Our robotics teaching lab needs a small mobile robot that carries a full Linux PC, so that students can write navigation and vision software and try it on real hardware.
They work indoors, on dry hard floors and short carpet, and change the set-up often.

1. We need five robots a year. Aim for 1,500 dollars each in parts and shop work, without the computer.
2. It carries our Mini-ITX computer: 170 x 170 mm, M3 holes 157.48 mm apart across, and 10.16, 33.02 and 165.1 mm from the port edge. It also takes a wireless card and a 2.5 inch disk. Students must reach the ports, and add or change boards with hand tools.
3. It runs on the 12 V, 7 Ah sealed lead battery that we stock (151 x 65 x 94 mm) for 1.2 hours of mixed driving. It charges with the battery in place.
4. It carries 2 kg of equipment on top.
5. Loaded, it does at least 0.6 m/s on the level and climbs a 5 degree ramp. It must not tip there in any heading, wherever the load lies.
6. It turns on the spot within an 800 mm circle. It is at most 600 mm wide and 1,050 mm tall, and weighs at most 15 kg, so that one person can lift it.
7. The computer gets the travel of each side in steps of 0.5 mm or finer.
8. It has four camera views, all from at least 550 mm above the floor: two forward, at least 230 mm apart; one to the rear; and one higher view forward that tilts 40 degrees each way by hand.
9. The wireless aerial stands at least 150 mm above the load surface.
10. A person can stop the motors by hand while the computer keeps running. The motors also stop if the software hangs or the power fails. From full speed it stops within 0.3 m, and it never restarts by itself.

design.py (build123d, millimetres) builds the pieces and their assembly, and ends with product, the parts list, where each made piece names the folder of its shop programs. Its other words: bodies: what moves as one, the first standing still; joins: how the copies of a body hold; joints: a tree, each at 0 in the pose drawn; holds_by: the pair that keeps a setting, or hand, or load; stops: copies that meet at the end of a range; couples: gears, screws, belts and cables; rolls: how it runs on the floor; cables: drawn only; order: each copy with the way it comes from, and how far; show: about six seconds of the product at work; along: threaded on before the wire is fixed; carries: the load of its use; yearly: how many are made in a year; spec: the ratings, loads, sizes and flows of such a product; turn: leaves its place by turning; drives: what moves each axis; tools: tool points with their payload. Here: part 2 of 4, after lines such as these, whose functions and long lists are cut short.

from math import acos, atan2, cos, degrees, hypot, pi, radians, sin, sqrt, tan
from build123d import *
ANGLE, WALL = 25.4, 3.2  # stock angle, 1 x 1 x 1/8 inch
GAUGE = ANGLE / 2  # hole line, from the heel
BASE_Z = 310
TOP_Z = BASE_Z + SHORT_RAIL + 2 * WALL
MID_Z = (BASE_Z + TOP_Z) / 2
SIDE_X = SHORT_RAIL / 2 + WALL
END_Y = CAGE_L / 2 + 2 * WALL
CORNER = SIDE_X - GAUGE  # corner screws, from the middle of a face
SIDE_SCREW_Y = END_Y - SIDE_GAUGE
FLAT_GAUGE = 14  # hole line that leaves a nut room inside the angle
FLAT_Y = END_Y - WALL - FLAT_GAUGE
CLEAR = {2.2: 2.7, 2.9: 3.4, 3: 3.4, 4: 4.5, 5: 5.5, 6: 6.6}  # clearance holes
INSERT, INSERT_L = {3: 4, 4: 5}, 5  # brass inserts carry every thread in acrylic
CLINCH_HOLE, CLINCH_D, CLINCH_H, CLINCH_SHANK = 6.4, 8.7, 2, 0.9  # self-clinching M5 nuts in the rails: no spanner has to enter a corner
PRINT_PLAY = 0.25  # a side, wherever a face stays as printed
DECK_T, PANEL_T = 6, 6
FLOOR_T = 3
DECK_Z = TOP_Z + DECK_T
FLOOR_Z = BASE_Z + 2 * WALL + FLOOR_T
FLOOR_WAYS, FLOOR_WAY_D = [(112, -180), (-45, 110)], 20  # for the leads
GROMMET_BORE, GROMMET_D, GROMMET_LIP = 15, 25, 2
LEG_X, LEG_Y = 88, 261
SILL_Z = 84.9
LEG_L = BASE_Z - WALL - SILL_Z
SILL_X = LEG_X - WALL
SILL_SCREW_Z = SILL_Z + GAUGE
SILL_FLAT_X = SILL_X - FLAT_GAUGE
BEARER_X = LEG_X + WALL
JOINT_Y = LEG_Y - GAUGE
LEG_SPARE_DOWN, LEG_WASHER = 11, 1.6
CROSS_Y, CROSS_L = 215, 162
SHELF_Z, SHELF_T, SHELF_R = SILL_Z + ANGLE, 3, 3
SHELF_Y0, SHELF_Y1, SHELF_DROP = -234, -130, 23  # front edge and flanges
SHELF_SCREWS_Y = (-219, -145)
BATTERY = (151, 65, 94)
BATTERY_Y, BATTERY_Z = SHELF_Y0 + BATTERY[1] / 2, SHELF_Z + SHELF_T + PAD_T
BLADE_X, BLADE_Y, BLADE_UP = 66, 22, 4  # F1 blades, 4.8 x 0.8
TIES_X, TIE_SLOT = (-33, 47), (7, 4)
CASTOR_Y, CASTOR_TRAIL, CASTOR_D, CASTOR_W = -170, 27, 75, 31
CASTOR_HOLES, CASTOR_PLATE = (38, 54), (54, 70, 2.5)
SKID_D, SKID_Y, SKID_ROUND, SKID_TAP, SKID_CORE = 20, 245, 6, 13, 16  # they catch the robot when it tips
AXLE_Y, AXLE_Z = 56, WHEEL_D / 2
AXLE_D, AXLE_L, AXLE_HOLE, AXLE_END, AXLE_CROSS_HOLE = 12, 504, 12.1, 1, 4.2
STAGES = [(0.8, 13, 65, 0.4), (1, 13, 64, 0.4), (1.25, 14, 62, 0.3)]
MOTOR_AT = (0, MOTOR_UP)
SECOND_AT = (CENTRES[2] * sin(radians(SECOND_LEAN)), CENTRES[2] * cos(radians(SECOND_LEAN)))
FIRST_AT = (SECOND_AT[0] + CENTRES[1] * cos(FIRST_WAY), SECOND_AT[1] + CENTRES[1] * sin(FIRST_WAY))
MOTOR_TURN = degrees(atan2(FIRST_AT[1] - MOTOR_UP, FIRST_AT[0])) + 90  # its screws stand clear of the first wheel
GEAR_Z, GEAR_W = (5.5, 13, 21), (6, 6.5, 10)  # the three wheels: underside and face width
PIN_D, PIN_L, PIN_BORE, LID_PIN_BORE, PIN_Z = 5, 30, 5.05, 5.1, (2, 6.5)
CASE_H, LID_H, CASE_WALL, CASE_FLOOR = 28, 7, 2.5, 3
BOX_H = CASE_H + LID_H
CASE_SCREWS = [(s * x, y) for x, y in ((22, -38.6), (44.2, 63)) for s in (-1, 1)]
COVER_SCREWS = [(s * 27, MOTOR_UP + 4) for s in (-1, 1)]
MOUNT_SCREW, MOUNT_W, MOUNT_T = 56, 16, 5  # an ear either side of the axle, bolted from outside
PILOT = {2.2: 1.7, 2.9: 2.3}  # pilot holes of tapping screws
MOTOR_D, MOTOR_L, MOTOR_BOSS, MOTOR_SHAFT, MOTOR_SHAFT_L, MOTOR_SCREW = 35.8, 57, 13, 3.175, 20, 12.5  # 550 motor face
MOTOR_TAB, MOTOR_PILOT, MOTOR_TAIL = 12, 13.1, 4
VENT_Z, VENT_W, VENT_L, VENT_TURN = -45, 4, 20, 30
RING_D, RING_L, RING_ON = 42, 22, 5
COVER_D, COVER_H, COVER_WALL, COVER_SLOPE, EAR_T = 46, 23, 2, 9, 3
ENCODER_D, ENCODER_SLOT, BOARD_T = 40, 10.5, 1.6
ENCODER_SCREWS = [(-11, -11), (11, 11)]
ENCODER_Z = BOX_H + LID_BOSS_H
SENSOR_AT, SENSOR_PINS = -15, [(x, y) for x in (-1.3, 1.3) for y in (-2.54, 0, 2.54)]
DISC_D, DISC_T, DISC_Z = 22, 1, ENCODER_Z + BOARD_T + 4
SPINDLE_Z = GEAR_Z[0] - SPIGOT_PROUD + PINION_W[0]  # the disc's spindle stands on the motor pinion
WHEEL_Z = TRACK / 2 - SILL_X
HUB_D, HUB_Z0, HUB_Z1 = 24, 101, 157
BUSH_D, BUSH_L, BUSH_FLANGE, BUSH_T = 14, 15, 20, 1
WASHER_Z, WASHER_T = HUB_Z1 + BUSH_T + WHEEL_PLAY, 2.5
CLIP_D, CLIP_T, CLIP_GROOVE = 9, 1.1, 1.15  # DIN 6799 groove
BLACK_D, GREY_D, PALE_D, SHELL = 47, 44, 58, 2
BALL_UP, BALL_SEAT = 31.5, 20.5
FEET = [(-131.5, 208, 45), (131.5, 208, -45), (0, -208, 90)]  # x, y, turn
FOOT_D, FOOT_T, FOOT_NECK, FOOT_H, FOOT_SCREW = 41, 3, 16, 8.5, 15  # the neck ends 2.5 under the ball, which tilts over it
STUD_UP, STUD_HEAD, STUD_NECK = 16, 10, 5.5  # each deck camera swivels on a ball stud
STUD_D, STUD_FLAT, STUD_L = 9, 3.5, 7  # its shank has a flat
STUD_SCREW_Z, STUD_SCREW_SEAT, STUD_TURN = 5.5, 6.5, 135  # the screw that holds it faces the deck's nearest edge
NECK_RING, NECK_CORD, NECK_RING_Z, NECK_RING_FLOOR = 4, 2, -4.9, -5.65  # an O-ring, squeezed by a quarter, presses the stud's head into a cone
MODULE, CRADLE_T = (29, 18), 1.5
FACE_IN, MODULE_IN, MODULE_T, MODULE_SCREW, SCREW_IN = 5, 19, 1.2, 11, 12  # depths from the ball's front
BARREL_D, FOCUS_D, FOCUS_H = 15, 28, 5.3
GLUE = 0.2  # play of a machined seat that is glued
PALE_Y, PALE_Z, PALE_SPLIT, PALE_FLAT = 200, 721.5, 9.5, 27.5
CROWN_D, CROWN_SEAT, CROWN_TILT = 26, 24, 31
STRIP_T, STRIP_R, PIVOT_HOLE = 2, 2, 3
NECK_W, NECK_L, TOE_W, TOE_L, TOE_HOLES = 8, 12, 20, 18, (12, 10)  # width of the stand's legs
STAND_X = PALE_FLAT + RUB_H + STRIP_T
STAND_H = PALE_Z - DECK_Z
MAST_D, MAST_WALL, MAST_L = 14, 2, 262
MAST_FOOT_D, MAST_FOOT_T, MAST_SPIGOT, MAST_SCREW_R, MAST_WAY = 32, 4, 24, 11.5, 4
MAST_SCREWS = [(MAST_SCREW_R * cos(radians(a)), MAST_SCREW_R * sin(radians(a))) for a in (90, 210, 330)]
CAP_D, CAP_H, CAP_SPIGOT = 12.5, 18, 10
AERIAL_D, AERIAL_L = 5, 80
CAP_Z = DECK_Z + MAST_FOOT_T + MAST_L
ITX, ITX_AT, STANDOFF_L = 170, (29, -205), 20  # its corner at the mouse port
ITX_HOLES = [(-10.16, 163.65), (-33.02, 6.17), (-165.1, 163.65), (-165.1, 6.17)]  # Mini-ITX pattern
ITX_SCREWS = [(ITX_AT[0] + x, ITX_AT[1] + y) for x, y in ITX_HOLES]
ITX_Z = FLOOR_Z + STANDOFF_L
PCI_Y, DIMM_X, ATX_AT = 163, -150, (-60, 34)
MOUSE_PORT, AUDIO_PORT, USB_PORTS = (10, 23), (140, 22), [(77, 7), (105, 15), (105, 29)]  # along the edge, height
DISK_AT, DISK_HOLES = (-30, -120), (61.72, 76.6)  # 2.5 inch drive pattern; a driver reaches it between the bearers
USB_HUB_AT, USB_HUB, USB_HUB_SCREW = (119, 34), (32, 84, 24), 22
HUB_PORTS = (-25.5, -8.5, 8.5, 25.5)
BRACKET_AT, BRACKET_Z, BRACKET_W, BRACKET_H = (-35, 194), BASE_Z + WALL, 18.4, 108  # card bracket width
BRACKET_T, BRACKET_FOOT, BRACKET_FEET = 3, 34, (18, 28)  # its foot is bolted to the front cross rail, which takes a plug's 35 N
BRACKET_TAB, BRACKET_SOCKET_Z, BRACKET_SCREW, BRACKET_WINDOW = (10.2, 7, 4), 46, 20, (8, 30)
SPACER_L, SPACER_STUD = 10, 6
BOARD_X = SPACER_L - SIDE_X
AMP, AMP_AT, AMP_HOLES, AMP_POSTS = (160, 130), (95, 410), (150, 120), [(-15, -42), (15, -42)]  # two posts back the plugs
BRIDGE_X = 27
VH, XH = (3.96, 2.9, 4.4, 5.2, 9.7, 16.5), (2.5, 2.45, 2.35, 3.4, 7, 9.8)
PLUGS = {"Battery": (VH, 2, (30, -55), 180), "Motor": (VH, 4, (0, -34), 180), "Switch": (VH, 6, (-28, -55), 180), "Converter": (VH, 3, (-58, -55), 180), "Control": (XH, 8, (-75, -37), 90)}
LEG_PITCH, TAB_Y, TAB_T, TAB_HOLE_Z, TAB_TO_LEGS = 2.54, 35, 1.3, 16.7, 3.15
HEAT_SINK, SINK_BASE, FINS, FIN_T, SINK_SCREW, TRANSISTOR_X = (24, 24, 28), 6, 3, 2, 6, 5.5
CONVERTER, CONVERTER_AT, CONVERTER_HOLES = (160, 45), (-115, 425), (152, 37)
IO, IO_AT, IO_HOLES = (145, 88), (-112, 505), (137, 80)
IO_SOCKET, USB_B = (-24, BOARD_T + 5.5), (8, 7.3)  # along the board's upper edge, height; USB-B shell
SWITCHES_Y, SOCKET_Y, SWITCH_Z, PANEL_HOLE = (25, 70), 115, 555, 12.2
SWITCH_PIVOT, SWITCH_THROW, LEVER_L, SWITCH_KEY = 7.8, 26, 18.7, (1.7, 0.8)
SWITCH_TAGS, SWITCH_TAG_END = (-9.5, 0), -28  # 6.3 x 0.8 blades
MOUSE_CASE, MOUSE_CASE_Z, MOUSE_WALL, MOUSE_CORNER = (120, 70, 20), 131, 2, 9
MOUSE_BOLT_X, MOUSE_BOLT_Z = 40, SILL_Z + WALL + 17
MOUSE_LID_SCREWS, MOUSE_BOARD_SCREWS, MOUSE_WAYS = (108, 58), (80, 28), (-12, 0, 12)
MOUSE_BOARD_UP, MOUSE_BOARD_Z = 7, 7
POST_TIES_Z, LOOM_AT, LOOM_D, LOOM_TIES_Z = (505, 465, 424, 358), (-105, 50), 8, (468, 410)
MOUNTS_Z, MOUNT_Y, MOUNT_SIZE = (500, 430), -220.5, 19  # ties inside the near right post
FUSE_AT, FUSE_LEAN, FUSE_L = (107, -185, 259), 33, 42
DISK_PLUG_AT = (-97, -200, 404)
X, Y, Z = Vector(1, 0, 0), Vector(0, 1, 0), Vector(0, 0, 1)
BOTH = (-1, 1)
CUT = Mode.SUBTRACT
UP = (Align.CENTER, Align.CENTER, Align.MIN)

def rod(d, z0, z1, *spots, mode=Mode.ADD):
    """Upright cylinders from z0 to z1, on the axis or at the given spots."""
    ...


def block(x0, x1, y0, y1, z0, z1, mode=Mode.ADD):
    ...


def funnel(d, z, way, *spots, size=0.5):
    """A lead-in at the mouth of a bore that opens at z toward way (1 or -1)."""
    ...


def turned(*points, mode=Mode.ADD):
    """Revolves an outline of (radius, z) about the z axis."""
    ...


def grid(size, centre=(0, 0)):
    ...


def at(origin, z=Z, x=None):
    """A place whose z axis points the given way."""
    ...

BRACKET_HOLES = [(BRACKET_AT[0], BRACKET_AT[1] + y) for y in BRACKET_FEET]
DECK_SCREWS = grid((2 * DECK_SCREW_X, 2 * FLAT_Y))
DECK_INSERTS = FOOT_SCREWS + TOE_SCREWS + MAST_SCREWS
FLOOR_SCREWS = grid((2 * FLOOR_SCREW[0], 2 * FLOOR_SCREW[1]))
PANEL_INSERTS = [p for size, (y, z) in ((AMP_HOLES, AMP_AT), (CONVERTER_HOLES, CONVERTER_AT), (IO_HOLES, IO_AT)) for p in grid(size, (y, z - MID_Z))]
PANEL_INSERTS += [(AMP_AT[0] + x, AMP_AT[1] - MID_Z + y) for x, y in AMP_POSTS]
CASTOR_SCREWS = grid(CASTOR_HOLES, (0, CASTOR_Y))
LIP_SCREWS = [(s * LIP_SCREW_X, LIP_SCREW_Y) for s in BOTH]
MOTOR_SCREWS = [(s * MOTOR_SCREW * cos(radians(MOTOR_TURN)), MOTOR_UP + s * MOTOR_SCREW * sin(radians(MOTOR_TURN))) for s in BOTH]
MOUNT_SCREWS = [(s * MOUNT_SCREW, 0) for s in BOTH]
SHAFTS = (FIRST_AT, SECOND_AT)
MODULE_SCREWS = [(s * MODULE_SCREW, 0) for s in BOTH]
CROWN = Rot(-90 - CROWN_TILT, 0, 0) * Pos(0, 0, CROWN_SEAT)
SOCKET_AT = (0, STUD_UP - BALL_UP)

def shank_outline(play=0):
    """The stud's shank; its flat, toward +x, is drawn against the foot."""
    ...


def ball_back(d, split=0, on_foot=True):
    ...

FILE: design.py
def make_pale_camera_back():
    return ball_back(PALE_D, PALE_SPLIT, False)


def make_camera_crown():
    with BuildPart() as crown:
        rod(CROWN_D, 0, PALE_D)
        with Locations((0, 0, -CROWN_SEAT)):
            Sphere(PALE_D / 2 + 0.4, mode=Mode.INTERSECT)
    return crown.part


def make_focus_ring():
    r, hole = FOCUS_D / 2, (BARREL_D + GLUE) / 2
    with BuildPart() as ring:
        with BuildSketch(Plane.XZ):
            with BuildLine():
                Polyline((hole + 1.5, FOCUS_H), (hole, FOCUS_H - 0.8), (hole, 0.4), (hole + 0.4, 0), (r, 0), (r, 1.8))
                RadiusArc((r, 1.8), (hole + 1.5, FOCUS_H), -9)
            make_face()
        revolve(axis=Axis.Z)
    return ring.part


STUD_SCREW = Rot(0, 0, STUD_TURN) * at((STUD_SCREW_SEAT, 0, STUD_SCREW_Z), X)


def make_camera_foot():
    r, neck = FOOT_D / 2, FOOT_NECK / 2
    with BuildPart() as foot:
        with BuildSketch(Plane.XZ):
            with BuildLine():
                Polyline((neck, FOOT_T + 4), (neck, FOOT_H), (0, FOOT_H), (0, 0), (r, 0), (r, FOOT_T - 1), (r - 2, FOOT_T), (neck + 4, FOOT_T))
                RadiusArc((neck + 4, FOOT_T), (neck, FOOT_T + 4), 4)
            make_face()
        revolve(axis=Axis.Z)
        extrude(Pos(0, 0, FOOT_H - STUD_L) * Rot(0, 0, STUD_TURN) * shank_outline(PRINT_PLAY), STUD_L, mode=CUT)
        funnel(STUD_D + 2 * PRINT_PLAY, FOOT_H, 1)
        with Locations(STUD_SCREW):
            rod(CLEAR[2.2], -STUD_SCREW_SEAT, 0, mode=CUT)
            block(-2.5, 2.5, FOOT_T - STUD_SCREW_Z, FOOT_H, 0, r, mode=CUT)  # the screw's head lies in here
        rod(CLEAR[3], 0, FOOT_T, (FOOT_SCREW, 0), (-FOOT_SCREW, 0), mode=CUT)
    return foot.part


def make_camera_stud():
    """The deck is z = 0."""
    with BuildPart() as stud:
        extrude(Pos(0, 0, FOOT_H - STUD_L) * shank_outline(), STUD_L)
        chamfer(stud.edges().group_by(Axis.Z)[0], 0.5)
        rod(STUD_NECK, FOOT_H, STUD_UP)
        fillet([e for e in stud.edges().filter_by(GeomType.CIRCLE) if e.radius < STUD_FLAT and e.center().Z < FOOT_H + 1], 0.6)
        with Locations((0, 0, STUD_UP)):
            Sphere(STUD_HEAD / 2)
        with Locations(at((0, 0, STUD_SCREW_Z), X)):
            rod(PILOT[2.2], -STUD_D, STUD_D, mode=CUT)
    return stud.part


def leg_outline():
    """The upright's edge on one side, from the foot to the pivot."""
    return [(TOE_W / 2, 0), (TOE_W / 2, NECK_L), (NECK_W / 2, STAND_H - NECK_L), (NECK_W / 2, STAND_H)]


def make_stand_leg():
    """The upright's outer face on x = 0, its toe toward -x; the deck is z = 0."""
    t, corner = STRIP_T, (Align.MAX, Align.MIN)
    with BuildPart() as leg:
        with BuildSketch(Plane.XZ):
            RectangleRounded(4 * TOE_L, 2 * STAND_H, STRIP_R + t, align=corner)
            with Locations((-t, t)):
                RectangleRounded(4 * TOE_L, 2 * STAND_H, STRIP_R, align=corner, mode=CUT)
        extrude(amount=TOE_W / 2, both=True)
        with BuildSketch(Plane.YZ):
            Polygon(*leg_outline(), *[(-y, z) for y, z in reversed(leg_outline())], align=None)
            with Locations((0, STAND_H)):
                Circle(NECK_W / 2)
                Circle(PIVOT_HOLE / 2, mode=CUT)
        extrude(amount=-TOE_L, mode=Mode.INTERSECT)
        rod(CLEAR[3], 0, t, *[(-TOE_HOLES[0], s * TOE_HOLES[1] / 2) for s in BOTH], mode=CUT)
    return leg.part


MAST_BORE = MAST_D - 2 * MAST_WALL


def make_mast():
    with BuildPart() as mast:
        rod(MAST_D, 0, MAST_L)
        rod(MAST_BORE, 0, MAST_L, mode=CUT)
    return mast.part


def make_mast_foot():
    r, s, top = MAST_FOOT_D / 2, (MAST_BORE - GLUE) / 2, MAST_FOOT_T + MAST_SPIGOT
    with BuildPart() as foot:
        turned((0, 0), (r, 0), (r, MAST_FOOT_T - 0.5), (r - 0.5, MAST_FOOT_T), (s, MAST_FOOT_T), (s, top - 0.5), (s - 0.5, top), (0, top))
        rod(MAST_WAY, 0, top, mode=CUT)
        rod(CLEAR[3], 0, MAST_FOOT_T, *MAST_SCREWS, mode=CUT)
    return foot.part


def make_mast_cap():
    r, s = CAP_D / 2, (MAST_BORE - GLUE) / 2
    with BuildPart() as cap:
        with BuildSketch(Plane.XZ):
            with BuildLine():
                Polyline((0, CAP_H), (0, -CAP_SPIGOT), (s - 0.5, -CAP_SPIGOT), (s, 0.5 - CAP_SPIGOT), (s, 0), (r, 0), (r, CAP_H - r))
                RadiusArc((r, CAP_H - r), (0, CAP_H), -r)
            make_face()
        revolve(axis=Axis.Z)
        rod(AERIAL_D + GLUE, -CAP_SPIGOT, 0, mode=CUT)  # holds the aerial
    return cap.part


# ================================================================ amplifier and mouse case
SINKS_X = [BRIDGE_X * (s + k / 2) for s in BOTH for k in BOTH]  # one for each half bridge, whose two tabs are its output
SINK_SCREWS = [(x + k * SINK_SCREW, TAB_Y + SINK_BASE / 2) for x in SINKS_X for k in BOTH]
SINK_TAP, SINK_CORE = 8, 10
VH_PIN_HOLE, VH_PEG_HOLE, VH_PEG = 1.7, 1.45, (-1.5, 3.4)  # the peg, from pin 1, lets a header in one way only


def pole(name, k):
    """The place of pin k along its header."""
    (pitch, *_), poles, *_ = PLUGS[name]
    return (k - (poles + 1) / 2) * pitch


def on_header(name, x, y=0):
    """A point of a header, on the amplifier."""
    *_, middle, turn = PLUGS[name]
    return tuple((Pos(*middle) * Rot(0, 0, turn) * Pos(x, y)).position)[:2]


def make_amplifier_board():
    power = {name: poles for name, (series, poles, *_) in PLUGS.items() if series == VH}
    with BuildPart() as board:
        with BuildSketch():
            Rectangle(*AMP)
            with Locations(*grid(AMP_HOLES), *AMP_POSTS, *SINK_SCREWS):
                Circle(1.6, mode=CUT)
            with Locations(*[on_header(name, pole(name, k + 1)) for name in power for k in range(power[name])]):
                Circle(VH_PIN_HOLE / 2, mode=CUT)
            with Locations(*[on_header(name, pole(name, 1) + VH_PEG[0], VH_PEG[1]) for name in power]):
                Circle(VH_PEG_HOLE / 2, mode=CUT)
        extrude(amount=BOARD_T)
    return board.part


def sink_outline():
    wide, deep, _ = HEAT_SINK
    pitch, points = (wide - FIN_T) / (FINS - 1), [(-wide / 2, 0), (wide / 2, 0)]
    for k in range(FINS):
        x = wide / 2 - k * pitch
        points += [(x, SINK_BASE)] * (k > 0) + [(x, deep), (x - FIN_T, deep)] + [(x - FIN_T, SINK_BASE)] * (k < FINS - 1)
    return points


def make_heat_sink():
    with BuildPart() as sink:
        with BuildSketch():
            Polygon(*sink_outline(), align=None)
        extrude(amount=HEAT_SINK[2])
        for d, deep in ((2.5, SINK_CORE), (3, SINK_TAP)):
            rod(d, 0, deep, *[(s * SINK_SCREW, SINK_BASE / 2) for s in BOTH], mode=CUT)
        with Locations(Location((0, 0, TAB_HOLE_Z), (-90, 0, 0))):
            rod(3, 0, SINK_BASE, (-TRANSISTOR_X, 0), (TRANSISTOR_X, 0), mode=CUT)
    return sink.part


MOUSE_BOLTS = [(s * MOUSE_BOLT_X, MOUSE_BOLT_Z - MOUSE_CASE_Z) for s in BOTH]
MOUSE_BOSSES = grid(MOUSE_BOARD_SCREWS, (0, MOUSE_BOARD_UP))[::3]


def make_mouse_case():
    wide, high, deep = MOUSE_CASE
    w = MOUSE_WALL
    with BuildPart() as case:
        with BuildSketch():
            RectangleRounded(wide, high, MOUSE_CORNER)
        extrude(amount=deep)
        fillet(case.edges().group_by(Axis.Z)[0], 1.5)
        with BuildSketch(Plane.XY.offset(w)):
            RectangleRounded(wide - 2 * w, high - 2 * w, MOUSE_CORNER - w)
        extrude(amount=deep, mode=CUT)
        rod(7, w, deep, *grid(MOUSE_LID_SCREWS))
        rod(PILOT[2.2], deep - 9, deep, *grid(MOUSE_LID_SCREWS), mode=CUT)
        rod(5, w, MOUSE_BOARD_Z, *MOUSE_BOSSES)
        rod(PILOT[2.2], 1.5, MOUSE_BOARD_Z, *MOUSE_BOSSES, mode=CUT)
        rod(CLEAR[3], 0, w, *MOUSE_BOLTS, mode=CUT)
        for x in MOUSE_WAYS:  # notches for the three leads
            block(x - 2.2, x + 2.2, high / 2 - w - 1, high / 2, deep - 11, deep, mode=CUT)
    return case.part


def make_mouse_lid():
    with BuildPart() as lid:
        with BuildSketch():
            RectangleRounded(*MOUSE_CASE[:2], MOUSE_CORNER)
            with Locations(*grid(MOUSE_LID_SCREWS)):
                Circle(CLEAR[2.2] / 2, mode=CUT)
        extrude(amount=MOUSE_WALL)
        fillet(lid.faces().sort_by(Axis.Z)[-1].outer_wire().edges(), 1)
    return lid.part


# ================================================================ bought units
def make_motor():
    r, tail = MOTOR_D / 2, -MOTOR_L
    with BuildPart() as motor:
        rod(MOTOR_D, tail, 0)
        fillet(motor.edges().filter_by(GeomType.CIRCLE), 0.9)
        rod(MOTOR_D + 2.2, -37, -14)  # flux ring
        rod(MOTOR_BOSS, tail - MOTOR_TAIL, 4.5)
        rod(24, tail + 3, -4, mode=CUT)  # room between the magnets
        rod(MOTOR_SHAFT + 0.04, tail - MOTOR_TAIL, 4.5, mode=CUT)
        rod(3, -4, 0, (MOTOR_SCREW, 0), (-MOTOR_SCREW, 0), mode=CUT)
        for s in BOTH:
            block(s * MOTOR_TAB - 0.25, s * MOTOR_TAB + 0.25, -2.4, 2.4, tail - 7, tail)
        with PolarLocations(r, 2, VENT_TURN):  # vents at the brushes
            block(-4, 1, -VENT_L / 2, VENT_L / 2, VENT_Z, VENT_Z + VENT_W, mode=CUT)
    return motor.part


def make_motor_rotor():
    with BuildPart() as rotor:
        rod(23, -41, -11)
        with PolarLocations(9, 5):  # winding slots
            block(-2, 3, -1, 1, -41, -11, mode=CUT)
        rod(9, -51, -43)  # commutator
        rod(MOTOR_SHAFT, -MOTOR_L - MOTOR_TAIL - 0.5, MOTOR_SHAFT_L)  # its tail stands proud, and takes the press on an anvil
        chamfer(rotor.edges().group_by(Axis.Z)[-1], 0.2)
    return rotor.part


def make_light_barrier():
    with BuildPart() as barrier:
        block(-3, 8.5, -4.5, 4.5, 0, 8.5)
        block(2.5, 8.5, -4.5, 4.5, 3, 6, mode=CUT)
    return barrier.part


def make_bush():
    r, hole, low = BUSH_D / 2 + 0.02, AXLE_D / 2 + 0.04, BUSH_T - BUSH_L
    with BuildPart() as bush:
        turned((hole, low), (r - 0.4, low), (r, low + 0.8), (r, 0), (BUSH_FLANGE / 2, 0), (BUSH_FLANGE / 2, BUSH_T), (hole, BUSH_T))
    return bush.part


CASTOR_AXLE = (0, -CASTOR_TRAIL, CASTOR_D / 2 - SHELF_Z)
FORK_TOP, FORK_GAP, FORK_T = -20, 38, 2.5


def make_castor_plate():
    *size, t = CASTOR_PLATE
    with BuildPart() as plate:
        with BuildSketch():
            RectangleRounded(*size, 6)
            with Locations(*grid(CASTOR_HOLES)):
                Circle(CLEAR[5] / 2, mode=CUT)
        extrude(amount=-t)
        turned((0, -t), (19, -t), (21, -10), (25, -13), (25, FORK_TOP + 0.1), (5, FORK_TOP + 0.1), (5, FORK_TOP - FORK_T - 0.1),
               (9, FORK_TOP - FORK_T - 0.1), (7, FORK_TOP - FORK_T - 3), (0, FORK_TOP - FORK_T - 3))  # ball race and riveted king pin
    return plate.part


def make_castor_fork():
    _, y, z = CASTOR_AXLE
    top, gap, t = FORK_TOP, FORK_GAP / 2, FORK_T
    with BuildPart() as fork:
        turned((5.1, top), (27, top), (31, top - 4), (31, top - 26), (gap + t, top - 42), (gap, top - 42), (31 - t, top - 25), (31 - t, top - 5), (26, top - t), (5.1, top - t))
        block(-40, 40, -40, -17, z, top - 9, mode=CUT)
        block(-gap, gap, -40, 0, z, top - 9, mode=CUT)
        for x in (-gap - t, gap):
            with BuildSketch(Plane.YZ.offset(x)):
                Polygon((-22, top - 2), (y - 7, z + 2), (y + 5, z - 6), (4, top - 42), (10, top - 2), align=None)
                with Locations((y, z)):
                    Circle(8)
            extrude(amount=t)
        with Locations(Location(CASTOR_AXLE, (0, 90, 0))):  # riveted axle
            rod(7, -gap, gap)
            rod(11, gap + t, gap + t + 2.5)
            rod(11, -gap - t - 2.5, -gap - t)
    return fork.part


def make_castor_wheel():
    with BuildPart() as wheel:
        rod(CASTOR_D, -CASTOR_W / 2, CASTOR_W / 2)
        fillet(wheel.edges().filter_by(GeomType.CIRCLE), 3)
        rod(56, CASTOR_W / 2 - 5, CASTOR_W / 2, mode=CUT)
        rod(56, -CASTOR_W / 2, 5 - CASTOR_W / 2, mode=CUT)
        rod(18, 0.3 - FORK_GAP / 2, FORK_GAP / 2 - 0.3)
        rod(7.2, -FORK_GAP, FORK_GAP, mode=CUT)
    return wheel.part


def make_battery():
    long, wide, high = BATTERY
    with BuildPart() as battery:
        with BuildSketch():
            RectangleRounded(long, wide, 2.5)
        extrude(amount=high)
        fillet(battery.edges().group_by(Axis.Z)[-1], 1)
        with BuildSketch(Plane.XY.offset(high - 8)):  # seam of the lid
            Rectangle(long + 2, wide + 2)
            RectangleRounded(long - 1.6, wide - 1.6, 2, mode=CUT)
        extrude(amount=1, mode=CUT)
        block(-62, 40, -14, 14, high - 0.5, high, mode=CUT)  # valve cover
        for s in BOTH:
            block(BLADE_X - 1, BLADE_X + 4, s * BLADE_Y - 4, s * BLADE_Y + 4, high, high + BLADE_UP + 1)
            block(BLADE_X - 9, BLADE_X, s * BLADE_Y - 2.4, s * BLADE_Y + 2.4, high + BLADE_UP - 0.4, high + BLADE_UP + 0.4)
    return battery.part


RECEPTACLE_L = 14


def receptacle(blade, wide=4.8):
    """An insulated crimp for a flat blade, which enters at z = 0."""
    with BuildPart() as crimp:
        block(-1.7, 1.7, -wide / 2 - 1.1, wide / 2 + 1.1, 0, 8)
        rod(5, 8, RECEPTACLE_L)
        block(0.02 - blade / 2, blade / 2 - 0.02, -wide / 2, wide / 2, 0, 7, mode=CUT)
    return crimp.part


SHROUD, HEADER_FLOOR, HEADER_KEY = 0.8, 2, 1.6


def header(name):
    """Stands on z = 0; the slot in its back wall takes the plug's key."""
    (_, end, back, front, high, _), poles, *_ = PLUGS[name]
    x = pole(name, poles) + end
    with BuildPart() as shroud:
        block(-x, x, -front, back, 0, high)
        block(SHROUD - x, x - SHROUD, SHROUD - front, back - SHROUD, HEADER_FLOOR, high, mode=CUT)
        block(-HEADER_KEY, HEADER_KEY, 0, back, HEADER_FLOOR, high, mode=CUT)
    return shroud.part


def header_plug(name):
    (pitch, end, back, front, high, mated), poles, *_ = PLUGS[name]
    x = pole(name, poles) + end - SHROUD + 0.02
    with BuildPart() as plug:
        block(-x, x, SHROUD - front, back - SHROUD, HEADER_FLOOR, mated)
        block(0.2 - HEADER_KEY, HEADER_KEY - 0.2, 0, back, HEADER_FLOOR + 1, mated)  # key and latch
        rod(0.78 * pitch, mated - 1.5, mated, *[(pole(name, k + 1), 0) for k in range(poles)], mode=CUT)
    return plug.part


def tie(points, wide, thick):
    """A strap drawn round the outline in the xy plane."""
    with BuildSketch() as strap:
        inner = Polygon(*points, align=None)
        offset(amount=thick)
        add(inner, mode=CUT)
    extrude(strap.sketch, wide / 2, dir=Z, both=True)


def make_battery_tie():
    """x is the robot's y, y its height."""
    rear, front, top, low = SHELF_Y0, SHELF_Y0 + BATTERY[1], BATTERY_Z + BATTERY[2], SHELF_Z - WALL
    with BuildPart() as strap:
        tie([(rear - WALL, low), (rear - WALL + ANGLE, low), (front, SHELF_Z - 0.6), (front, top), (rear, top), (rear - WALL, low + ANGLE)], 4.8, 1.3)
        block(rear - 5.6, rear - 0.6, top - 8, top + 1.3, -3.8, 3.8)
        block(rear - WALL - 1.3, rear + 4, low - 5.6, low - 0.3, -3.8, 3.8)
    return strap.part


def make_post_tie():
    """Round a post, whose heel is the origin, and the leads that lie in it."""
    with BuildPart() as strap:
        tie([(0, 0), (-ANGLE, 0), (-33, -14), (-33, -26), (-22, -32), (0, -ANGLE)], 2.5, 1)
        block(-37.5, -33.3, -24, -19, -2.3, 2.3)
    return strap.part


def make_tie_mount():
    h = MOUNT_SIZE / 2
    with BuildPart() as mount:
        block(-h, h, -h, h, 0, 1.5)
        block(-3, 3, -4, 4, 1.5, 4.6)
        block(-3, 3, -1.6, 1.6, 1.5, 3, mode=CUT)
    return mount.part


def make_lead_tie():
    """Through a mount, whose underside's middle is the origin, and round the folded lead."""
    with BuildPart() as strap:
        tie([(-3, -4), (-3, 4), (-8, 14.5), (-11.5, 14.5), (-27.5, 6), (-27.5, 3), (-8, -4)], 2.5, 1)
        block(-12, -7.5, 15, 19.2, -2.3, 2.3)
    return strap.part


def make_grommet():
    with BuildPart() as grommet:
        rod(GROMMET_D, 0, GROMMET_LIP)
        rod(GROMMET_D, -FLOOR_T - GROMMET_LIP, -FLOOR_T)
        fillet(grommet.edges().filter_by(GeomType.CIRCLE), 0.8)
        rod(FLOOR_WAY_D, -FLOOR_T, 0)
        rod(GROMMET_BORE, -FLOOR_T - GROMMET_LIP, GROMMET_LIP, mode=CUT)
    return grommet.part


def make_loom_tie():
    with BuildPart() as strap:
        rod(LOOM_D + 2, -1.25, 1.25)
        rod(LOOM_D, -1.25, 1.25, mode=CUT)
        block(LOOM_D / 2 + 0.2, 10, -2.3, 2.3, -2.3, 2.3)
        with BuildSketch(Plane.XZ):  # the tail, left uncut
            Polygon((10, -0.6), (43, 6.4), (60, 14.4), (59.6, 15.6), (42.7, 7.6), (10, 0.6), align=None)
        extrude(amount=1.25, both=True)
    return strap.part


def make_fuse_holder():
    h = FUSE_L / 2
    with BuildPart() as holder:
        turned((0, -h), (3, -h), (4.5, 4 - h), (4.5, 7 - h), (6.8, 8 - h), (6.8, 14 - h), (6, 15 - h), (6, h - 9), (4.5, h - 7), (4.5, h - 3), (3, h), (0, h))
    return holder.part


def make_motherboard():
    with BuildPart() as board:
        block(-ITX, 0, 0, ITX, 0, BOARD_T)
        rod(4, 0, BOARD_T, *ITX_HOLES, mode=CUT)
    return board.part


def make_port_block():
    t = BOARD_T
    with BuildPart() as ports:
        for y0, y1, deep, high in ((3, 17, 20, 28.5), (22, 54, 14, 30), (67.5, 86.5, 27, 27), (97.5, 112.5, 18, 33), (117, 129, 14, 26), (133, 147, 22, 34)):
            block(-deep, 0, y0, y1, t, t + high)
        for z in (9, 24):  # serial and video shells
            block(0, 5, 30, 46, z - 4, z + 4)
        block(-14, 0, 71, 83, 15, 25, mode=CUT)  # network
        for y, z in USB_PORTS:
            block(-10, 0, y - 6, y + 6, z - 2.25, z + 2.25, mode=CUT)
        for (y, z), d, others in ((MOUSE_PORT, 9, (-14,)), (AUDIO_PORT, 3.5, (-11, 10))):
            with Locations(*[Location((0, y, z + dz), (0, -90, 0)) for dz in (0, *others)]):
                rod(d, 0, 10, mode=CUT)
    return ports.part


def make_processor_sink():
    with BuildPart() as sink:
        block(-137, -81, 25, 95, BOARD_T, BOARD_T + 6)
        with Locations(*[(-136.2 + 6.05 * k, 0) for k in range(10)]):
            block(-0.8, 0.8, 25, 95, BOARD_T + 6, BOARD_T + 37)
    return sink.part


def make_motherboard_sockets():
    t, (x, y) = BOARD_T, ATX_AT
    with BuildPart() as sockets:
        block(-126, -41, PCI_Y - 4.5, PCI_Y + 4.5, t, t + 15.5)
        block(-123, -44, PCI_Y - t / 2, PCI_Y + t / 2, t + 7.5, t + 15.5, mode=CUT)
        block(x - 4.8, x + 4.8, y - 22, y + 22, t, t + 13)
        block(x - 3.6, x + 3.6, y - 20.5, y + 20.5, t + 4, t + 13, mode=CUT)
        block(DIMM_X - 3.5, DIMM_X + 3.5, 12, 156, t, t + 6)
        for y0 in (12, 151):  # latches
            block(DIMM_X - 3.5, DIMM_X + 3.5, y0, y0 + 5, t + 6, t + 22)
            block(DIMM_X - 1, DIMM_X + 1, y0, y0 + 5, t + 6, t + 13, mode=CUT)
        block(DIMM_X - 0.6, DIMM_X + 0.6, 17, 151, t + 2, t + 6, mode=CUT)
    return sockets.part


def make_motherboard_parts():
    t = BOARD_T
    with BuildPart() as parts:
        block(-166, -157, 35, 93, t, t + 9)  # disk header
        block(-112, -82, 110, 140, t, t + 10)  # chip set
        block(-62, -40, 95, 117, t, t + 2.5)
        block(-78, -68, 64, 70, t, t + 9)  # USB headers
        block(-72, -58, 140, 146, t, t + 9)
        rod(8, t, t + 13, *[(-46, y) for y in (20, 31, 42, 62)], (-35, 52), (-34, 126), (-128, 112), (-128, 124))
        rod(5.5, t, t + 23, (-92, 9))
    return parts.part


def make_motherboard_chokes():
    with BuildPart() as chokes:
        rod(5, BOARD_T, BOARD_T + 11, (-131, 7), (-79, 7), (-71, 26))
    return chokes.part


def make_memory_module():
    with BuildPart() as module:
        block(-0.62, 0.62, 17, 151, 0, 30)
        with Locations(*[(0, 27 + 15 * k + 9 * (k > 3)) for k in range(8)]):
            block(0.6, 1.8, -5, 5, 7, 27)
    return module.part


def make_wireless_card():
    with BuildPart() as card:
        block(-123, -44, -BOARD_T / 2 - 0.02, BOARD_T / 2 + 0.02, 0, 9)
        block(-123, 0, -BOARD_T / 2, BOARD_T / 2, 9, 37)
        block(-70, 0, -BOARD_T / 2, BOARD_T / 2, 37, 43)
    return card.part


def make_wireless_shield():
    with BuildPart() as shield:
        block(-61, -16, -BOARD_T / 2 - 3.4, -BOARD_T / 2, 10, 42)
        block(-6, 2, -BOARD_T / 2 - 6, -BOARD_T / 2, 31, 37)
        with Locations(Location((2, -3.8, 34), (0, 90, 0))):  # aerial socket
            rod(5.5, 0, 9)
    return shield.part


def make_disk_drive():
    with BuildPart() as disk:
        with BuildSketch():
            RectangleRounded(70, 100, 2)
        extrude(amount=9.5)
        rod(60, 9, 9.5, (0, 15), mode=CUT)
        rod(3, 0, 4, *grid(DISK_HOLES), mode=CUT)
    return disk.part


def make_usb_hub():
    wide, long, high = USB_HUB
    with BuildPart() as hub:
        Box(wide, long, high, align=UP)
        fillet(hub.edges().group_by(Axis.Z)[-1], 3)
        rod(3, 0, 6, (0, USB_HUB_SCREW), (0, -USB_HUB_SCREW), mode=CUT)
        for y in HUB_PORTS:
            block(-wide / 2, 10 - wide / 2, y - 6, y + 6, high / 2 - 2.25, high / 2 + 2.25, mode=CUT)
    return hub.part


USB_PLUG_L, MOUSE_PLUG_L, AUDIO_PLUG_L = 34, 48, 42


def make_usb_plug():
    with BuildPart() as plug:
        block(-8, 8, -4, 4, 2, 26)
        fillet(plug.edges().filter_by(Axis.Z), 2.4)
        block(-6, 6, -2.27, 2.27, -10, 2)  # USB-A shell
        turned((0, 26), (3.2, 26), (2.2, USB_PLUG_L), (0, USB_PLUG_L))
    return plug.part


def make_io_plug():
    wide, high = USB_B
    with BuildPart() as plug:
        block(-6, 6, -5.5, 5.5, 2, 26)
        fillet(plug.edges().filter_by(Axis.Z), 2.4)
        block(-wide / 2, wide / 2, -high / 2 - 0.02, high / 2 + 0.02, -9, 2)  # USB-B shell
        turned((0, 26), (3.4, 26), (2.6, USB_PLUG_L), (0, USB_PLUG_L))
    return plug.part


def round_plug(nose, grip, long):
    with BuildPart() as plug:
        turned((0, -8), (nose / 2 + 0.02, -8), (nose / 2 + 0.02, 0), (grip / 2, 0), (grip / 2, long - 10), (grip / 2 - 1, long - 8), (2.6, long - 8), (2, long), (0, long))
    return plug.part


def make_atx_plug():
    with BuildPart() as plug:
        block(-3.62, 3.62, -20.5, 20.5, -9, 0)
        block(-4.8, 4.8, -21.5, 21.5, 0, 11)
        block(4.8, 6.5, -2, 2, 1, 9)  # latch
    return plug.part


def make_disk_plug():
    with BuildPart() as plug:
        Box(24, 8.5, 20)
        chamfer(plug.edges().filter_by(Axis.Z).group_by(Axis.Y)[0], 1.5)
    return plug.part


def make_bracket_socket():
    """Seats on z = 0; its nose stands through the bracket, and the two ports open toward -z."""
    wide, high = [(size - 0.5) / 2 for size in BRACKET_WINDOW]
    with BuildPart() as socket_body:
        with BuildSketch():
            SlotCenterToCenter(2 * BRACKET_SCREW, 10, rotation=90)
        extrude(amount=6)
        block(-5, 5, -15, 15, 6, 20)
        block(-wide, wide, -high, high, -BRACKET_T, 0)
        rod(3, 0, 6, (0, BRACKET_SCREW), (0, -BRACKET_SCREW), mode=CUT)
        for y in (-7.3, 7.3):
            block(-2.6, 2.6, y - 6.3, y + 6.3, -BRACKET_T, 10 - BRACKET_T, mode=CUT)
    return socket_body.part


def bare_board(size, holes, d=3.2):
    with BuildPart() as board:
        Box(*size, BOARD_T, align=UP)
        rod(d, 0, BOARD_T, *holes, mode=CUT)
    return board.part


def make_converter_parts():
    t = BOARD_T
    with BuildPart() as parts:
        block(-70, -22, -5, 5, t, t + 13)  # ATX output
        block(-70, -50, 9, 16, t, t + 10)  # disk output
        rod(17, t, t + 11, (-5, -8), (17, -8), (39, -8))
        rod(10, t, t + 16, *[(x, 12) for x in (-12, 2, 16, 30, 44)])
        block(62, 72, -9, 9, t, t + 10)  # input terminals
    return parts.part


def make_io_parts():
    t, (x, z), (wide, high), edge = BOARD_T, IO_SOCKET, USB_B, -IO[1] / 2
    with BuildPart() as parts:
        block(-18, 18, -4, 4, t, t + 6)
        block(-55, -32, 8, 16, t, t + 5)
        block(28, 51, 8, 16, t, t + 5)
        block(-50, 50, 32, 41, t, t + 11)
        block(61, 70, -22, 22, t, t + 11)  # outputs
        block(x - 6, x + 6, edge, edge + 16, t, t + 11)  # USB socket
        block(x - wide / 2, x + wide / 2, edge, edge + 9, z - high / 2, z + high / 2, mode=CUT)
    return parts.part


def make_mouse_board():
    """Logic of a PS/2 ball mouse; its two channels count the two wheels."""
    with BuildPart() as board:
        add(bare_board((92, 40), grid(MOUSE_BOARD_SCREWS)[::3], 2.5))
        block(-32, -10, -10, -2, BOARD_T, BOARD_T + 4)
        rod(5, BOARD_T, BOARD_T + 8, (2, -8))
        for x in (14, 26):
            block(x, x + 6, -16, -3, BOARD_T, BOARD_T + 7)
        for x in MOUSE_WAYS:
            block(x - 5, x + 5, 11, 17, BOARD_T, BOARD_T + 7)
    return board.part


def make_transistor():
    """TO-220, upright; the tab's back on y = 0."""
    with BuildPart() as transistor:
        block(-5, 5, -4.4, 0, 4, 13.2)
        block(-5, 5, -TAB_T, 0, 13.2, TAB_HOLE_Z + 2.8)
        with Locations(Location((0, 0, TAB_HOLE_Z), (90, 0, 0))):
            rod(3.7, 0, TAB_T, mode=CUT)
        with Locations(*[(k * LEG_PITCH, -TAB_TO_LEGS) for k in (-1, 0, 1)]):
            block(-0.4, 0.4, -0.25, 0.25, 0, 4)
            Cone(0.95, 0.5, 0.8, align=UP)  # solder fillet
    return transistor.part


def make_switch_body():
    with BuildPart() as body:
        block(-14.5, 14.5, -8.75, 8.75, -20, 0)
        rod(12, 0, 12)
        rod(8.7, 3, 12, mode=CUT)
        block(5.1, 6, -0.95, 0.95, 0, 12, mode=CUT)  # keyway
        for x in SWITCH_TAGS:
            block(x - 0.4, x + 0.4, -3.15, 3.15, SWITCH_TAG_END, -20)
    return body.part


def make_switch_lever():
    with BuildPart() as lever:
        with Locations(Location((0, 0, SWITCH_PIVOT), (0, -SWITCH_THROW / 2, 0))):
            Sphere(4.3)
            Cone(2, 2.95, LEVER_L, align=UP)
            with Locations((0, 0, LEVER_L)):
                Sphere(3)
    return lever.part


def make_charge_socket():
    with BuildPart() as body:
        rod(12, -14, 0)
        rod(13.8, 0, 2)
        rod(6.3, -8, 2, mode=CUT)
        rod(2.45, -8, 1)
        for x in (0, -4):
            block(x - 0.2, x + 0.2, -1.1, 1.1, -18.5, -14)
    return body.part


def make_camera_module():
    """The board's front on z = 0."""
    with BuildPart() as module:
        Box(*MODULE, MODULE_T, align=(Align.CENTER, Align.CENTER, Align.MAX))
        rod(2.5, -MODULE_T, 0, *MODULE_SCREWS, mode=CUT)
        block(-7.5, 7.5, -7.5, 7.5, 0, 5)
        rod(BARREL_D, 5, MODULE_IN)
        turned((0, MODULE_IN - 1.2), (2.5, MODULE_IN - 2), (6.2, MODULE_IN), (0, MODULE_IN), mode=CUT)  # lens
        block(-4, 4, -2.5, 2.5, -MODULE_T - 4, -MODULE_T)  # plug of the lead
    return module.part


def make_aerial():
    with BuildPart() as aerial:
        rod(AERIAL_D, -AERIAL_L, 0)
    return aerial.part


# ================================================================ fasteners
def screw(d, long, head, high, drive="cross", rim=0.45):
    """A domed head on z = 0, the shank toward -z."""
    with BuildPart() as part:
        with BuildSketch(Plane.XZ):
            with BuildLine():
                Polyline((0, high), (0, -long), (0.38 * d, -long), (d / 2, 0.12 * d - long), (d / 2, 0), (head / 2, 0), (head / 2, rim * high))
                TangentArc((0, high), (head / 2, rim * high), tangent=(1, 0))
            make_face()
        revolve(axis=Axis.Z)
        with BuildSketch(Plane.XY.offset(0.45 * high)):
            if drive == "socket":
                RegularPolygon(0.31 * d, 6, major_radius=False)
            elif drive == "slot":
                Rectangle(head + 1, 0.26 * d)
            else:
                Rectangle(0.55 * head, 0.2 * d)
                Rectangle(0.2 * d, 0.55 * head)
        extrude(amount=high, mode=CUT)
    return part.part


def pan_screw(d, long):
    return screw(d, long, *{3: (5.6, 2.4), 4: (8, 3.1)}[d])


def button_screw(d, long):
    return screw(d, long, 1.9 * d, 0.55 * d, "socket", 0.2)


def tapping_screw(d, long):
    return screw(d, long, *{2.2: (4.2, 1.8), 2.9: (5.5, 2.4)}[d])


def slotted_screw(long):
    return screw(5, long, 10.4, 3.8, "slot", 0.2)


def hexagon(flats, high):
    with BuildSketch() as outline:
        RegularPolygon(flats / 2, 6, major_radius=False)
    extrude(outline.sketch, high)


def hex_bolt(d, long, flats, high):
    with BuildPart() as bolt:
        hexagon(flats, high)
        rod(d, -long, 0)
    return bolt.part


def nut(d, flats, high, collar=0):
    with BuildPart() as part:
        hexagon(flats, high)
        if collar:
            rod(0.92 * flats, high, high + collar)
        rod(d, 0, high + collar, mode=CUT)
    return part.part


def make_corner_nut():
    with BuildPart() as part:
        rod(CLINCH_D, 0, CLINCH_H)
        rod(CLINCH_HOLE, -CLINCH_SHANK, 0)
        rod(5, -CLINCH_SHANK, CLINCH_H, mode=CUT)
    return part.part


def make_board_spacer():
    with BuildPart() as part:
        hexagon(5.5, SPACER_L)
        rod(3, -SPACER_STUD, 0)
        rod(3, SPACER_L - SPACER_STUD, SPACER_L, mode=CUT)
    return part.part


def ring(hole, outside, high):
    with BuildPart() as part:
        rod(outside, 0, high)
        rod(hole, 0, high, mode=CUT)
    return part.part


def insert(d):
    with BuildPart() as part:
        rod(INSERT[d], -INSERT_L, 0)
        rod(d, -INSERT_L, 0, mode=CUT)
    return part.part


def make_neck_ring():
    with BuildPart() as part:
        Torus((NECK_RING + NECK_CORD) / 2, NECK_CORD / 2)
    return part.part


def make_gear_pin():
    r = PIN_D / 2
    with BuildPart() as pin:
        turned((0, 0), (r - 0.5, 0), (r, 0.5), (r, PIN_L - 0.5), (r - 0.5, PIN_L), (0, PIN_L))
    return pin.part


def make_axle_clip():
    with BuildPart() as clip:
        rod(18.5, 0, CLIP_T)
        rod(CLIP_D, 0, CLIP_T, mode=CUT)
        block(0, 10, -3.8, 3.8, 0, CLIP_T, mode=CUT)
    return clip.part


# ================================================================ places
def lying(heel, flat, web):
    """The place of an angle: its heel's middle, and the ways of its flat and its web."""
    return Plane(heel, x_dir=flat.cross(web), z_dir=web).location

def on(frames, *places):
    return [frame * place for frame in frames for place in places]


def spots(points, z, turn=Rot()):
    return [Pos(x, y, z) * turn for x, y in points]


def nuts(screws, grip):
    return [s * Pos(0, 0, -grip) * OVER for s in screws]


def meshing(stage, pinion_at, wheel_at):
    """The turn of a pinion that meshes with a wheel whose first tooth lies on +x."""
    _, small, large, _ = STAGES[stage]
    way = degrees(atan2(pinion_at[1] - wheel_at[1], pinion_at[0] - wheel_at[0]))
    return Rot(0, 0, way + 180 - (180 - large * way) / small)


def ball_parts(ball, d):
    r = d / 2
    return ball * Pos(0, 0, r - MODULE_IN), ball * Pos(0, 0, r - FACE_IN + 0.2), on([ball], *spots(MODULE_SCREWS, r - SCREW_IN))


OVER = Rot(180, 0, 0)
CORNERS = [(sx, sy) for sy in BOTH for sx in BOTH]
DRIVES = [at((s * SILL_X, AXLE_Y, AXLE_Z), s * X, s * Y) for s in BOTH]
MOTORS = on(DRIVES, Pos(*MOTOR_AT) * Rot(0, 0, MOTOR_TURN))
ENCODERS = on(DRIVES, Pos(*MOTOR_AT, ENCODER_Z))
CASTOR = Pos(0, CASTOR_Y, SHELF_Z)
BLACK_BALLS = [at((x, y, DECK_Z + BALL_UP), Y, -X) for x, y, _ in FEET[:2]]
GREY_BALL = at((*FEET[2][:2], DECK_Z + BALL_UP), -Y, X)
DECK_BALLS = [*BLACK_BALLS, GREY_BALL]
FOOT_PLACES = [Pos(x, y, DECK_Z) * Rot(0, 0, a) for x, y, a in FEET]
PALE_BALL = at((0, PALE_Y, PALE_Z), Y, -X)
BALLS = [ball_parts(b, d) for b, d in zip((*DECK_BALLS, PALE_BALL), (BLACK_D, BLACK_D, GREY_D, PALE_D))]
PIVOTS = [at((0, PALE_Y, PALE_Z), s * X) for s in BOTH]
COMPUTER = Pos(*ITX_AT, ITX_Z)
PANEL = at((-SIDE_X - PANEL_T, 0, MID_Z), X, Y)
AMPLIFIER, POWER = [at((BOARD_X, *p), X, Y) for p in (AMP_AT, CONVERTER_AT)]
INTERFACE = at((BOARD_X, *IO_AT), X, -Y)  # its USB socket faces up
IO_PLUG = INTERFACE * at((IO_SOCKET[0], -IO[1] / 2, IO_SOCKET[1]), -Y)
HEADERS = {name: AMPLIFIER * Pos(*middle, BOARD_T) * Rot(0, 0, turn) for name, (_, _, middle, turn) in PLUGS.items()}
SWITCHES = [at((-SIDE_X, y, SWITCH_Z), -X, Z) for y in SWITCHES_Y]
CHARGER = at((-SIDE_X - PANEL_T, SOCKET_Y, SWITCH_Z), -X, Z)
MOUSE = at((0, CROSS_Y, MOUSE_CASE_Z), Y, -X)
BRACKET_SOCKET = at((*BRACKET_AT, BRACKET_Z + BRACKET_SOCKET_Z), -Y, X)
SINKS = on([AMPLIFIER], *[Pos(x, TAB_Y, BOARD_T) for x in SINKS_X])
CARD = COMPUTER * Pos(0, PCI_Y, BOARD_T + 7.5)
FUSE = Pos(*FUSE_AT) * Rot(0, FUSE_LEAN, 0)
DISK_PLUG = Pos(*DISK_PLUG_AT) * Rot(0, 12, 0)
PORTS = [COMPUTER * at((0, *p), X, Y) for p in (MOUSE_PORT, AUDIO_PORT, *USB_PORTS)]
HUB_PLUGS = [at((USB_HUB_AT[0] - USB_HUB[0] / 2, USB_HUB_AT[1] + y, FLOOR_Z + USB_HUB[2] / 2), -X, Y) for y in HUB_PORTS[::3]]

END_SCREWS = [at((sx * CORNER, sy * END_Y, MID_Z + sz * CORNER), sy * Y) * Rot(0, 0, 28 * (1 - sx) * sz) for sz in BOTH for sx, sy in CORNERS]
RIGHT_SCREWS = [at((SIDE_X, sy * SIDE_SCREW_Y, MID_Z + sz * CORNER), X, Z) for sz in BOTH for sy in BOTH]
LEFT_SCREWS = [at((-SIDE_X - PANEL_T, sy * SIDE_SCREW_Y, MID_Z + sz * CORNER), -X, Z) for sz in BOTH for sy in BOTH]
SILL_SCREWS = [at((sx * LEG_X, sy * JOINT_Y, SILL_SCREW_Z), sx * X) for sx, sy in CORNERS]
SHELF_SCREWS = [at((s * SILL_X, y, SILL_SCREW_Z), s * X) for y in SHELF_SCREWS_Y for s in BOTH]
LEG_WASHERS = [at((sx * BEARER_X, sy * JOINT_Y, BASE_Z - GAUGE), sx * X) for sx, sy in CORNERS]
MOUNT_BOLTS = on(DRIVES, *spots(MOUNT_SCREWS, MOUNT_T))
CROSS_BOLTS = [Pos(s * SILL_FLAT_X, CROSS_Y - FLAT_GAUGE, SILL_Z + 2 * WALL) for s in BOTH]
BEARER_BOLTS = [Pos(sx * (BEARER_X - FLAT_GAUGE), sy * FLAT_Y, BASE_Z + WALL) for sx, sy in CORNERS]
CASTOR_BOLTS = spots(CASTOR_SCREWS, SHELF_Z + SHELF_T)
AXLE_BOLTS = [Pos(s * SILL_FLAT_X, AXLE_Y, AXLE_Z + AXLE_D / 2) for s in BOTH]
FLOOR_BOLTS = spots(FLOOR_SCREWS, FLOOR_Z)
MOUSE_FIXINGS = on([MOUSE], *spots(MOUSE_BOLTS, MOUSE_WALL))
BRACKET_BOLTS = spots(BRACKET_HOLES, BRACKET_Z + BRACKET_T)
LIP_BOLTS = spots(LIP_SCREWS, SHELF_Z + SHELF_T)
SKID_BOLTS = [Pos(sx * SILL_FLAT_X, sy * SKID_Y, SILL_Z + WALL) for sx, sy in CORNERS]
MOTOR_BLADES = on(MOTORS, *[Pos(s * MOTOR_TAB, 0, -MOTOR_L - 0.5) * OVER for s in BOTH])
SWITCH_BLADES = on(SWITCHES, *[Pos(x, 0, SWITCH_TAG_END + 7) * OVER for x in SWITCH_TAGS])
BATTERY_BLADES = [at((BLADE_X - 2, BATTERY_Y + s * BLADE_Y, BATTERY_Z + BATTERY[2] + BLADE_UP), -X, Z) for s in BOTH]

PLACES = {
    "Post": [lying((sx * SIDE_X, sy * END_Y, MID_Z), -sx * X, -sy * Y) for sx, sy in CORNERS],
    "Upper cross rail": [lying((0, s * (END_Y - WALL), TOP_Z), -s * Y, -Z) for s in BOTH],
    "Lower cross rail": [lying((0, s * (END_Y - WALL), BASE_Z), -s * Y, Z) for s in BOTH],
    "Upper long rail": [lying((s * (SIDE_X - WALL), 0, TOP_Z - WALL), -s * X, -Z) for s in BOTH],
    "Lower long rail": [lying((s * (SIDE_X - WALL), 0, BASE_Z + WALL), -s * X, Z) for s in BOTH],
    "Bearer": [lying((s * BEARER_X, 0, BASE_Z), -s * X, -Z) for s in BOTH],
    "Left leg": [lying((s * LEG_X, s * LEG_Y, SILL_Z + LEG_L / 2), -s * X, -s * Y) for s in BOTH],
    "Right leg": [lying((-s * LEG_X, s * LEG_Y, SILL_Z + LEG_L / 2), s * X, -s * Y) for s in BOTH],
    "Left sill": [lying((-SILL_X, 0, SILL_Z), X, Z)],
    "Right sill": [lying((SILL_X, 0, SILL_Z), -X, Z)],
    "Cross member": [lying((0, CROSS_Y, SILL_Z + WALL), -Y, Z)],
    "Battery lip": [lying((0, SHELF_Y0 - WALL, SHELF_Z - WALL), Y, Z)],
    "Shelf": [Pos(0, 0, SHELF_Z)],
    "Battery pad": [Pos(0, BATTERY_Y, SHELF_Z + SHELF_T)],
    "Front skid": [Pos(s * SILL_FLAT_X, SKID_Y, SILL_Z) for s in BOTH],
    "Rear skid": [Pos(s * SILL_FLAT_X, -SKID_Y, SILL_Z) for s in BOTH],
    "Deck": [Pos(0, 0, TOP_Z)],
    "Floor": [Pos(0, 0, FLOOR_Z - FLOOR_T)],
    "Side panel": [PANEL],
    "Axle": [at((0, AXLE_Y, AXLE_Z), X, Y)],
    "Gear case": DRIVES,
    "Gear lid": DRIVES,
    "Motor": MOTORS,
    "Motor rotor": MOTORS,
    "Motor pinion": on(DRIVES, Pos(*MOTOR_AT, SPINDLE_Z) * meshing(0, MOTOR_AT, FIRST_AT) * OVER),
    "First wheel": on(DRIVES, Pos(*FIRST_AT, GEAR_Z[0])),
    "Second pinion": on(DRIVES, Pos(*FIRST_AT, GEAR_Z[0] + GEAR_W[0]) * meshing(1, FIRST_AT, SECOND_AT)),
    "Second wheel": on(DRIVES, Pos(*SECOND_AT, GEAR_Z[1])),
    "Third pinion": on(DRIVES, Pos(*SECOND_AT, GEAR_Z[1] + GEAR_W[1]) * meshing(2, SECOND_AT, (0, 0))),
    "Output gear": on(DRIVES, Pos(0, 0, GEAR_Z[2])),
    "Gear pin": on(DRIVES, *[Pos(*p, z) for p, z in zip(SHAFTS, PIN_Z)]),
    "Encoder disc": on(DRIVES, Pos(*MOTOR_AT, DISC_Z)),
    "Encoder board": ENCODERS,
    "Light barrier": on(ENCODERS, Pos(SENSOR_AT, 0, BOARD_T)),
    "Encoder cover": on(DRIVES, Pos(*MOTOR_AT, BOX_H)),
    "Motor ring": [MOTORS[0] * Pos(0, 0, RING_ON - MOTOR_L) * OVER],
    "Drive sleeve": DRIVES,
    "Wheel centre": DRIVES,
    "Tyre": on(DRIVES, Pos(0, 0, WHEEL_Z)),
    "Wheel bush": on(DRIVES, Pos(0, 0, HUB_Z0) * OVER, Pos(0, 0, HUB_Z1)),
    "Axle washer": on(DRIVES, Pos(0, 0, WASHER_Z)),
    "Axle clip": on(DRIVES, Pos(0, 0, WASHER_Z + WASHER_T + 0.02)),
    "Axle spacer": [Pos(s * SILL_FLAT_X, AXLE_Y, SILL_Z) for s in BOTH],
    "Castor plate": [CASTOR],
    "Castor fork": [CASTOR],
    "Castor wheel": [CASTOR * at(CASTOR_AXLE, X)],
    "Battery": [Pos(0, BATTERY_Y, BATTERY_Z)],
    "Battery tie": [at((x, 0, 0), X, Y) for x in TIES_X],
    "Battery receptacle": BATTERY_BLADES[:1],
    "Minus receptacle": BATTERY_BLADES[1:],
    "Switch receptacle": SWITCH_BLADES,
    "Red receptacle": MOTOR_BLADES[::2],
    "Blue receptacle": MOTOR_BLADES[1::2],
    "Fuse holder": [FUSE],
    "Black camera front": BLACK_BALLS,
    "Black camera back": BLACK_BALLS,
    "Grey camera front": [GREY_BALL],
    "Grey camera back": [GREY_BALL],
    "Pale camera front": [PALE_BALL],
    "Pale camera back": [PALE_BALL],
    "Camera crown": [PALE_BALL * CROWN],
    "Camera module": [b[0] for b in BALLS],
    "Black focus ring": [b[1] for b in BALLS[:2]],
    "Grey focus ring": [b[1] for b in BALLS[2:]],
    "Camera foot": FOOT_PLACES,
    "Camera stud": on(FOOT_PLACES, Rot(0, 0, STUD_TURN)),
    "Stud screw": on(FOOT_PLACES, STUD_SCREW),
    "Neck ring": on(DECK_BALLS, Pos(*SOCKET_AT, NECK_RING_Z)),
    "Stand leg": [at((s * STAND_X, PALE_Y, DECK_Z), Z, s * X) for s in BOTH],
    "Wave washer": on(PIVOTS, Pos(0, 0, STAND_X)),
    "Mast foot": [Pos(0, 0, DECK_Z)],
    "Mast": [Pos(0, 0, DECK_Z + MAST_FOOT_T)],
    "Mast cap": [Pos(0, 0, CAP_Z)],
    "Aerial": [Pos(0, 0, CAP_Z)],
    "Motherboard": [COMPUTER],
    "Port block": [COMPUTER],
    "Processor sink": [COMPUTER],
    "Motherboard sockets": [COMPUTER],
    "Motherboard parts": [COMPUTER],
    "Motherboard chokes": [COMPUTER],
    "Memory module": [COMPUTER * Pos(DIMM_X, 0, BOARD_T + 2)],
    "Wireless card": [CARD],
    "Wireless shield": [CARD],
    "Standoff": spots(ITX_SCREWS, FLOOR_Z),
    "Disk drive": [Pos(*DISK_AT, FLOOR_Z)],
    "USB hub": [Pos(*USB_HUB_AT, FLOOR_Z)],
    "Mouse plug": PORTS[:1],
    "Audio plug": PORTS[1:2],
    "Black USB plug": PORTS[2:4] + HUB_PLUGS,
    "White USB plug": PORTS[4:],
    "ATX plug": [COMPUTER * Pos(*ATX_AT, BOARD_T + 13)],
    "Disk plug": [DISK_PLUG],
    "Port bracket": [Pos(*BRACKET_AT, BRACKET_Z)],
    "Bracket socket": [BRACKET_SOCKET],
    "Amplifier board": [AMPLIFIER],
    "High transistor": on(SINKS, Pos(-TRANSISTOR_X, 0)),
    "Low transistor": on(SINKS, Pos(TRANSISTOR_X, 0)),
    "Heat sink": SINKS,
    **{f"{name} {half}": [place] for name, place in HEADERS.items() for half in ("header", "plug")},
    "Power converter": [POWER],
    "Converter parts": [POWER],
    "IO board": [INTERFACE],
    "IO parts": [INTERFACE],
    "IO plug": [IO_PLUG],
    "Board spacer": on([PANEL], *spots(PANEL_INSERTS, PANEL_T)),
    "Switch body": SWITCHES,
    "Switch lever": SWITCHES,
    "Charge socket": [CHARGER],
    "Panel nut": on(SWITCHES, Pos(0, 0, PANEL_T)) + nuts([CHARGER], PANEL_T),
    "Mouse case": [MOUSE],
    "Mouse board": [MOUSE * Pos(0, MOUSE_BOARD_UP, MOUSE_BOARD_Z)],
    "Mouse lid": [MOUSE * Pos(0, 0, MOUSE_CASE[2])],
    "Post tie": [Pos(SIDE_X, END_Y, z) for z in POST_TIES_Z],
    "Tie mount": [at((SIDE_X - WALL, MOUNT_Y, z), -X, Y) for z in MOUNTS_Z],
    "Lead tie": [Pos(SIDE_X - WALL, MOUNT_Y, z) for z in MOUNTS_Z],
    "Grommet": spots(FLOOR_WAYS, FLOOR_Z),
    "Deck insert": spots(DECK_INSERTS, DECK_Z),
    "Rail insert": spots(DECK_SCREWS, TOP_Z, OVER),
    "Panel insert": on([PANEL], *spots(PANEL_INSERTS, PANEL_T)),
    "Loom tie": [Pos(*LOOM_AT, z) for z in LOOM_TIES_Z],
    "Frame screw": END_SCREWS + RIGHT_SCREWS + SILL_SCREWS + SHELF_SCREWS,
    "Frame nut": nuts(SILL_SCREWS, 2 * WALL) + nuts(SHELF_SCREWS, WALL + SHELF_T),
    "Panel screw": LEFT_SCREWS,
    "Corner nut": nuts(END_SCREWS + RIGHT_SCREWS, 2 * WALL) + nuts(LEFT_SCREWS, PANEL_T + 2 * WALL),
    "Button screw": CASTOR_BOLTS + CROSS_BOLTS + BEARER_BOLTS,
    "Button screw nut": nuts(CASTOR_BOLTS, SHELF_T + CASTOR_PLATE[2]) + nuts(CROSS_BOLTS + BEARER_BOLTS, 2 * WALL),
    "Leg bolt": on(LEG_WASHERS, Pos(0, 0, LEG_WASHER)),
    "Leg washer": LEG_WASHERS,
    "Leg nut": nuts(LEG_WASHERS, 2 * WALL),
    "Axle screw": AXLE_BOLTS,
    "Deck screw": spots(DECK_SCREWS, TOP_Z - WALL, OVER),
    "Floor screw": FLOOR_BOLTS,
    "Small lock nut": nuts(MOUNT_BOLTS, MOUNT_T + WALL) + nuts(FLOOR_BOLTS, FLOOR_T + WALL),
    "Lip screw": LIP_BOLTS,
    "Lip nut": nuts(LIP_BOLTS, SHELF_T + WALL),
    "Skid screw": SKID_BOLTS,
    "Mount screw": MOUNT_BOLTS,
    "Motor screw": on(DRIVES, *spots(MOTOR_SCREWS, CASE_FLOOR)),
    "Case screw": on(DRIVES, *spots(CASE_SCREWS, BOX_H)),
    "Cover screw": on(DRIVES, *spots(COVER_SCREWS, BOX_H + EAR_T)),
    "Encoder screw": on(ENCODERS, *spots(ENCODER_SCREWS, BOARD_T)),
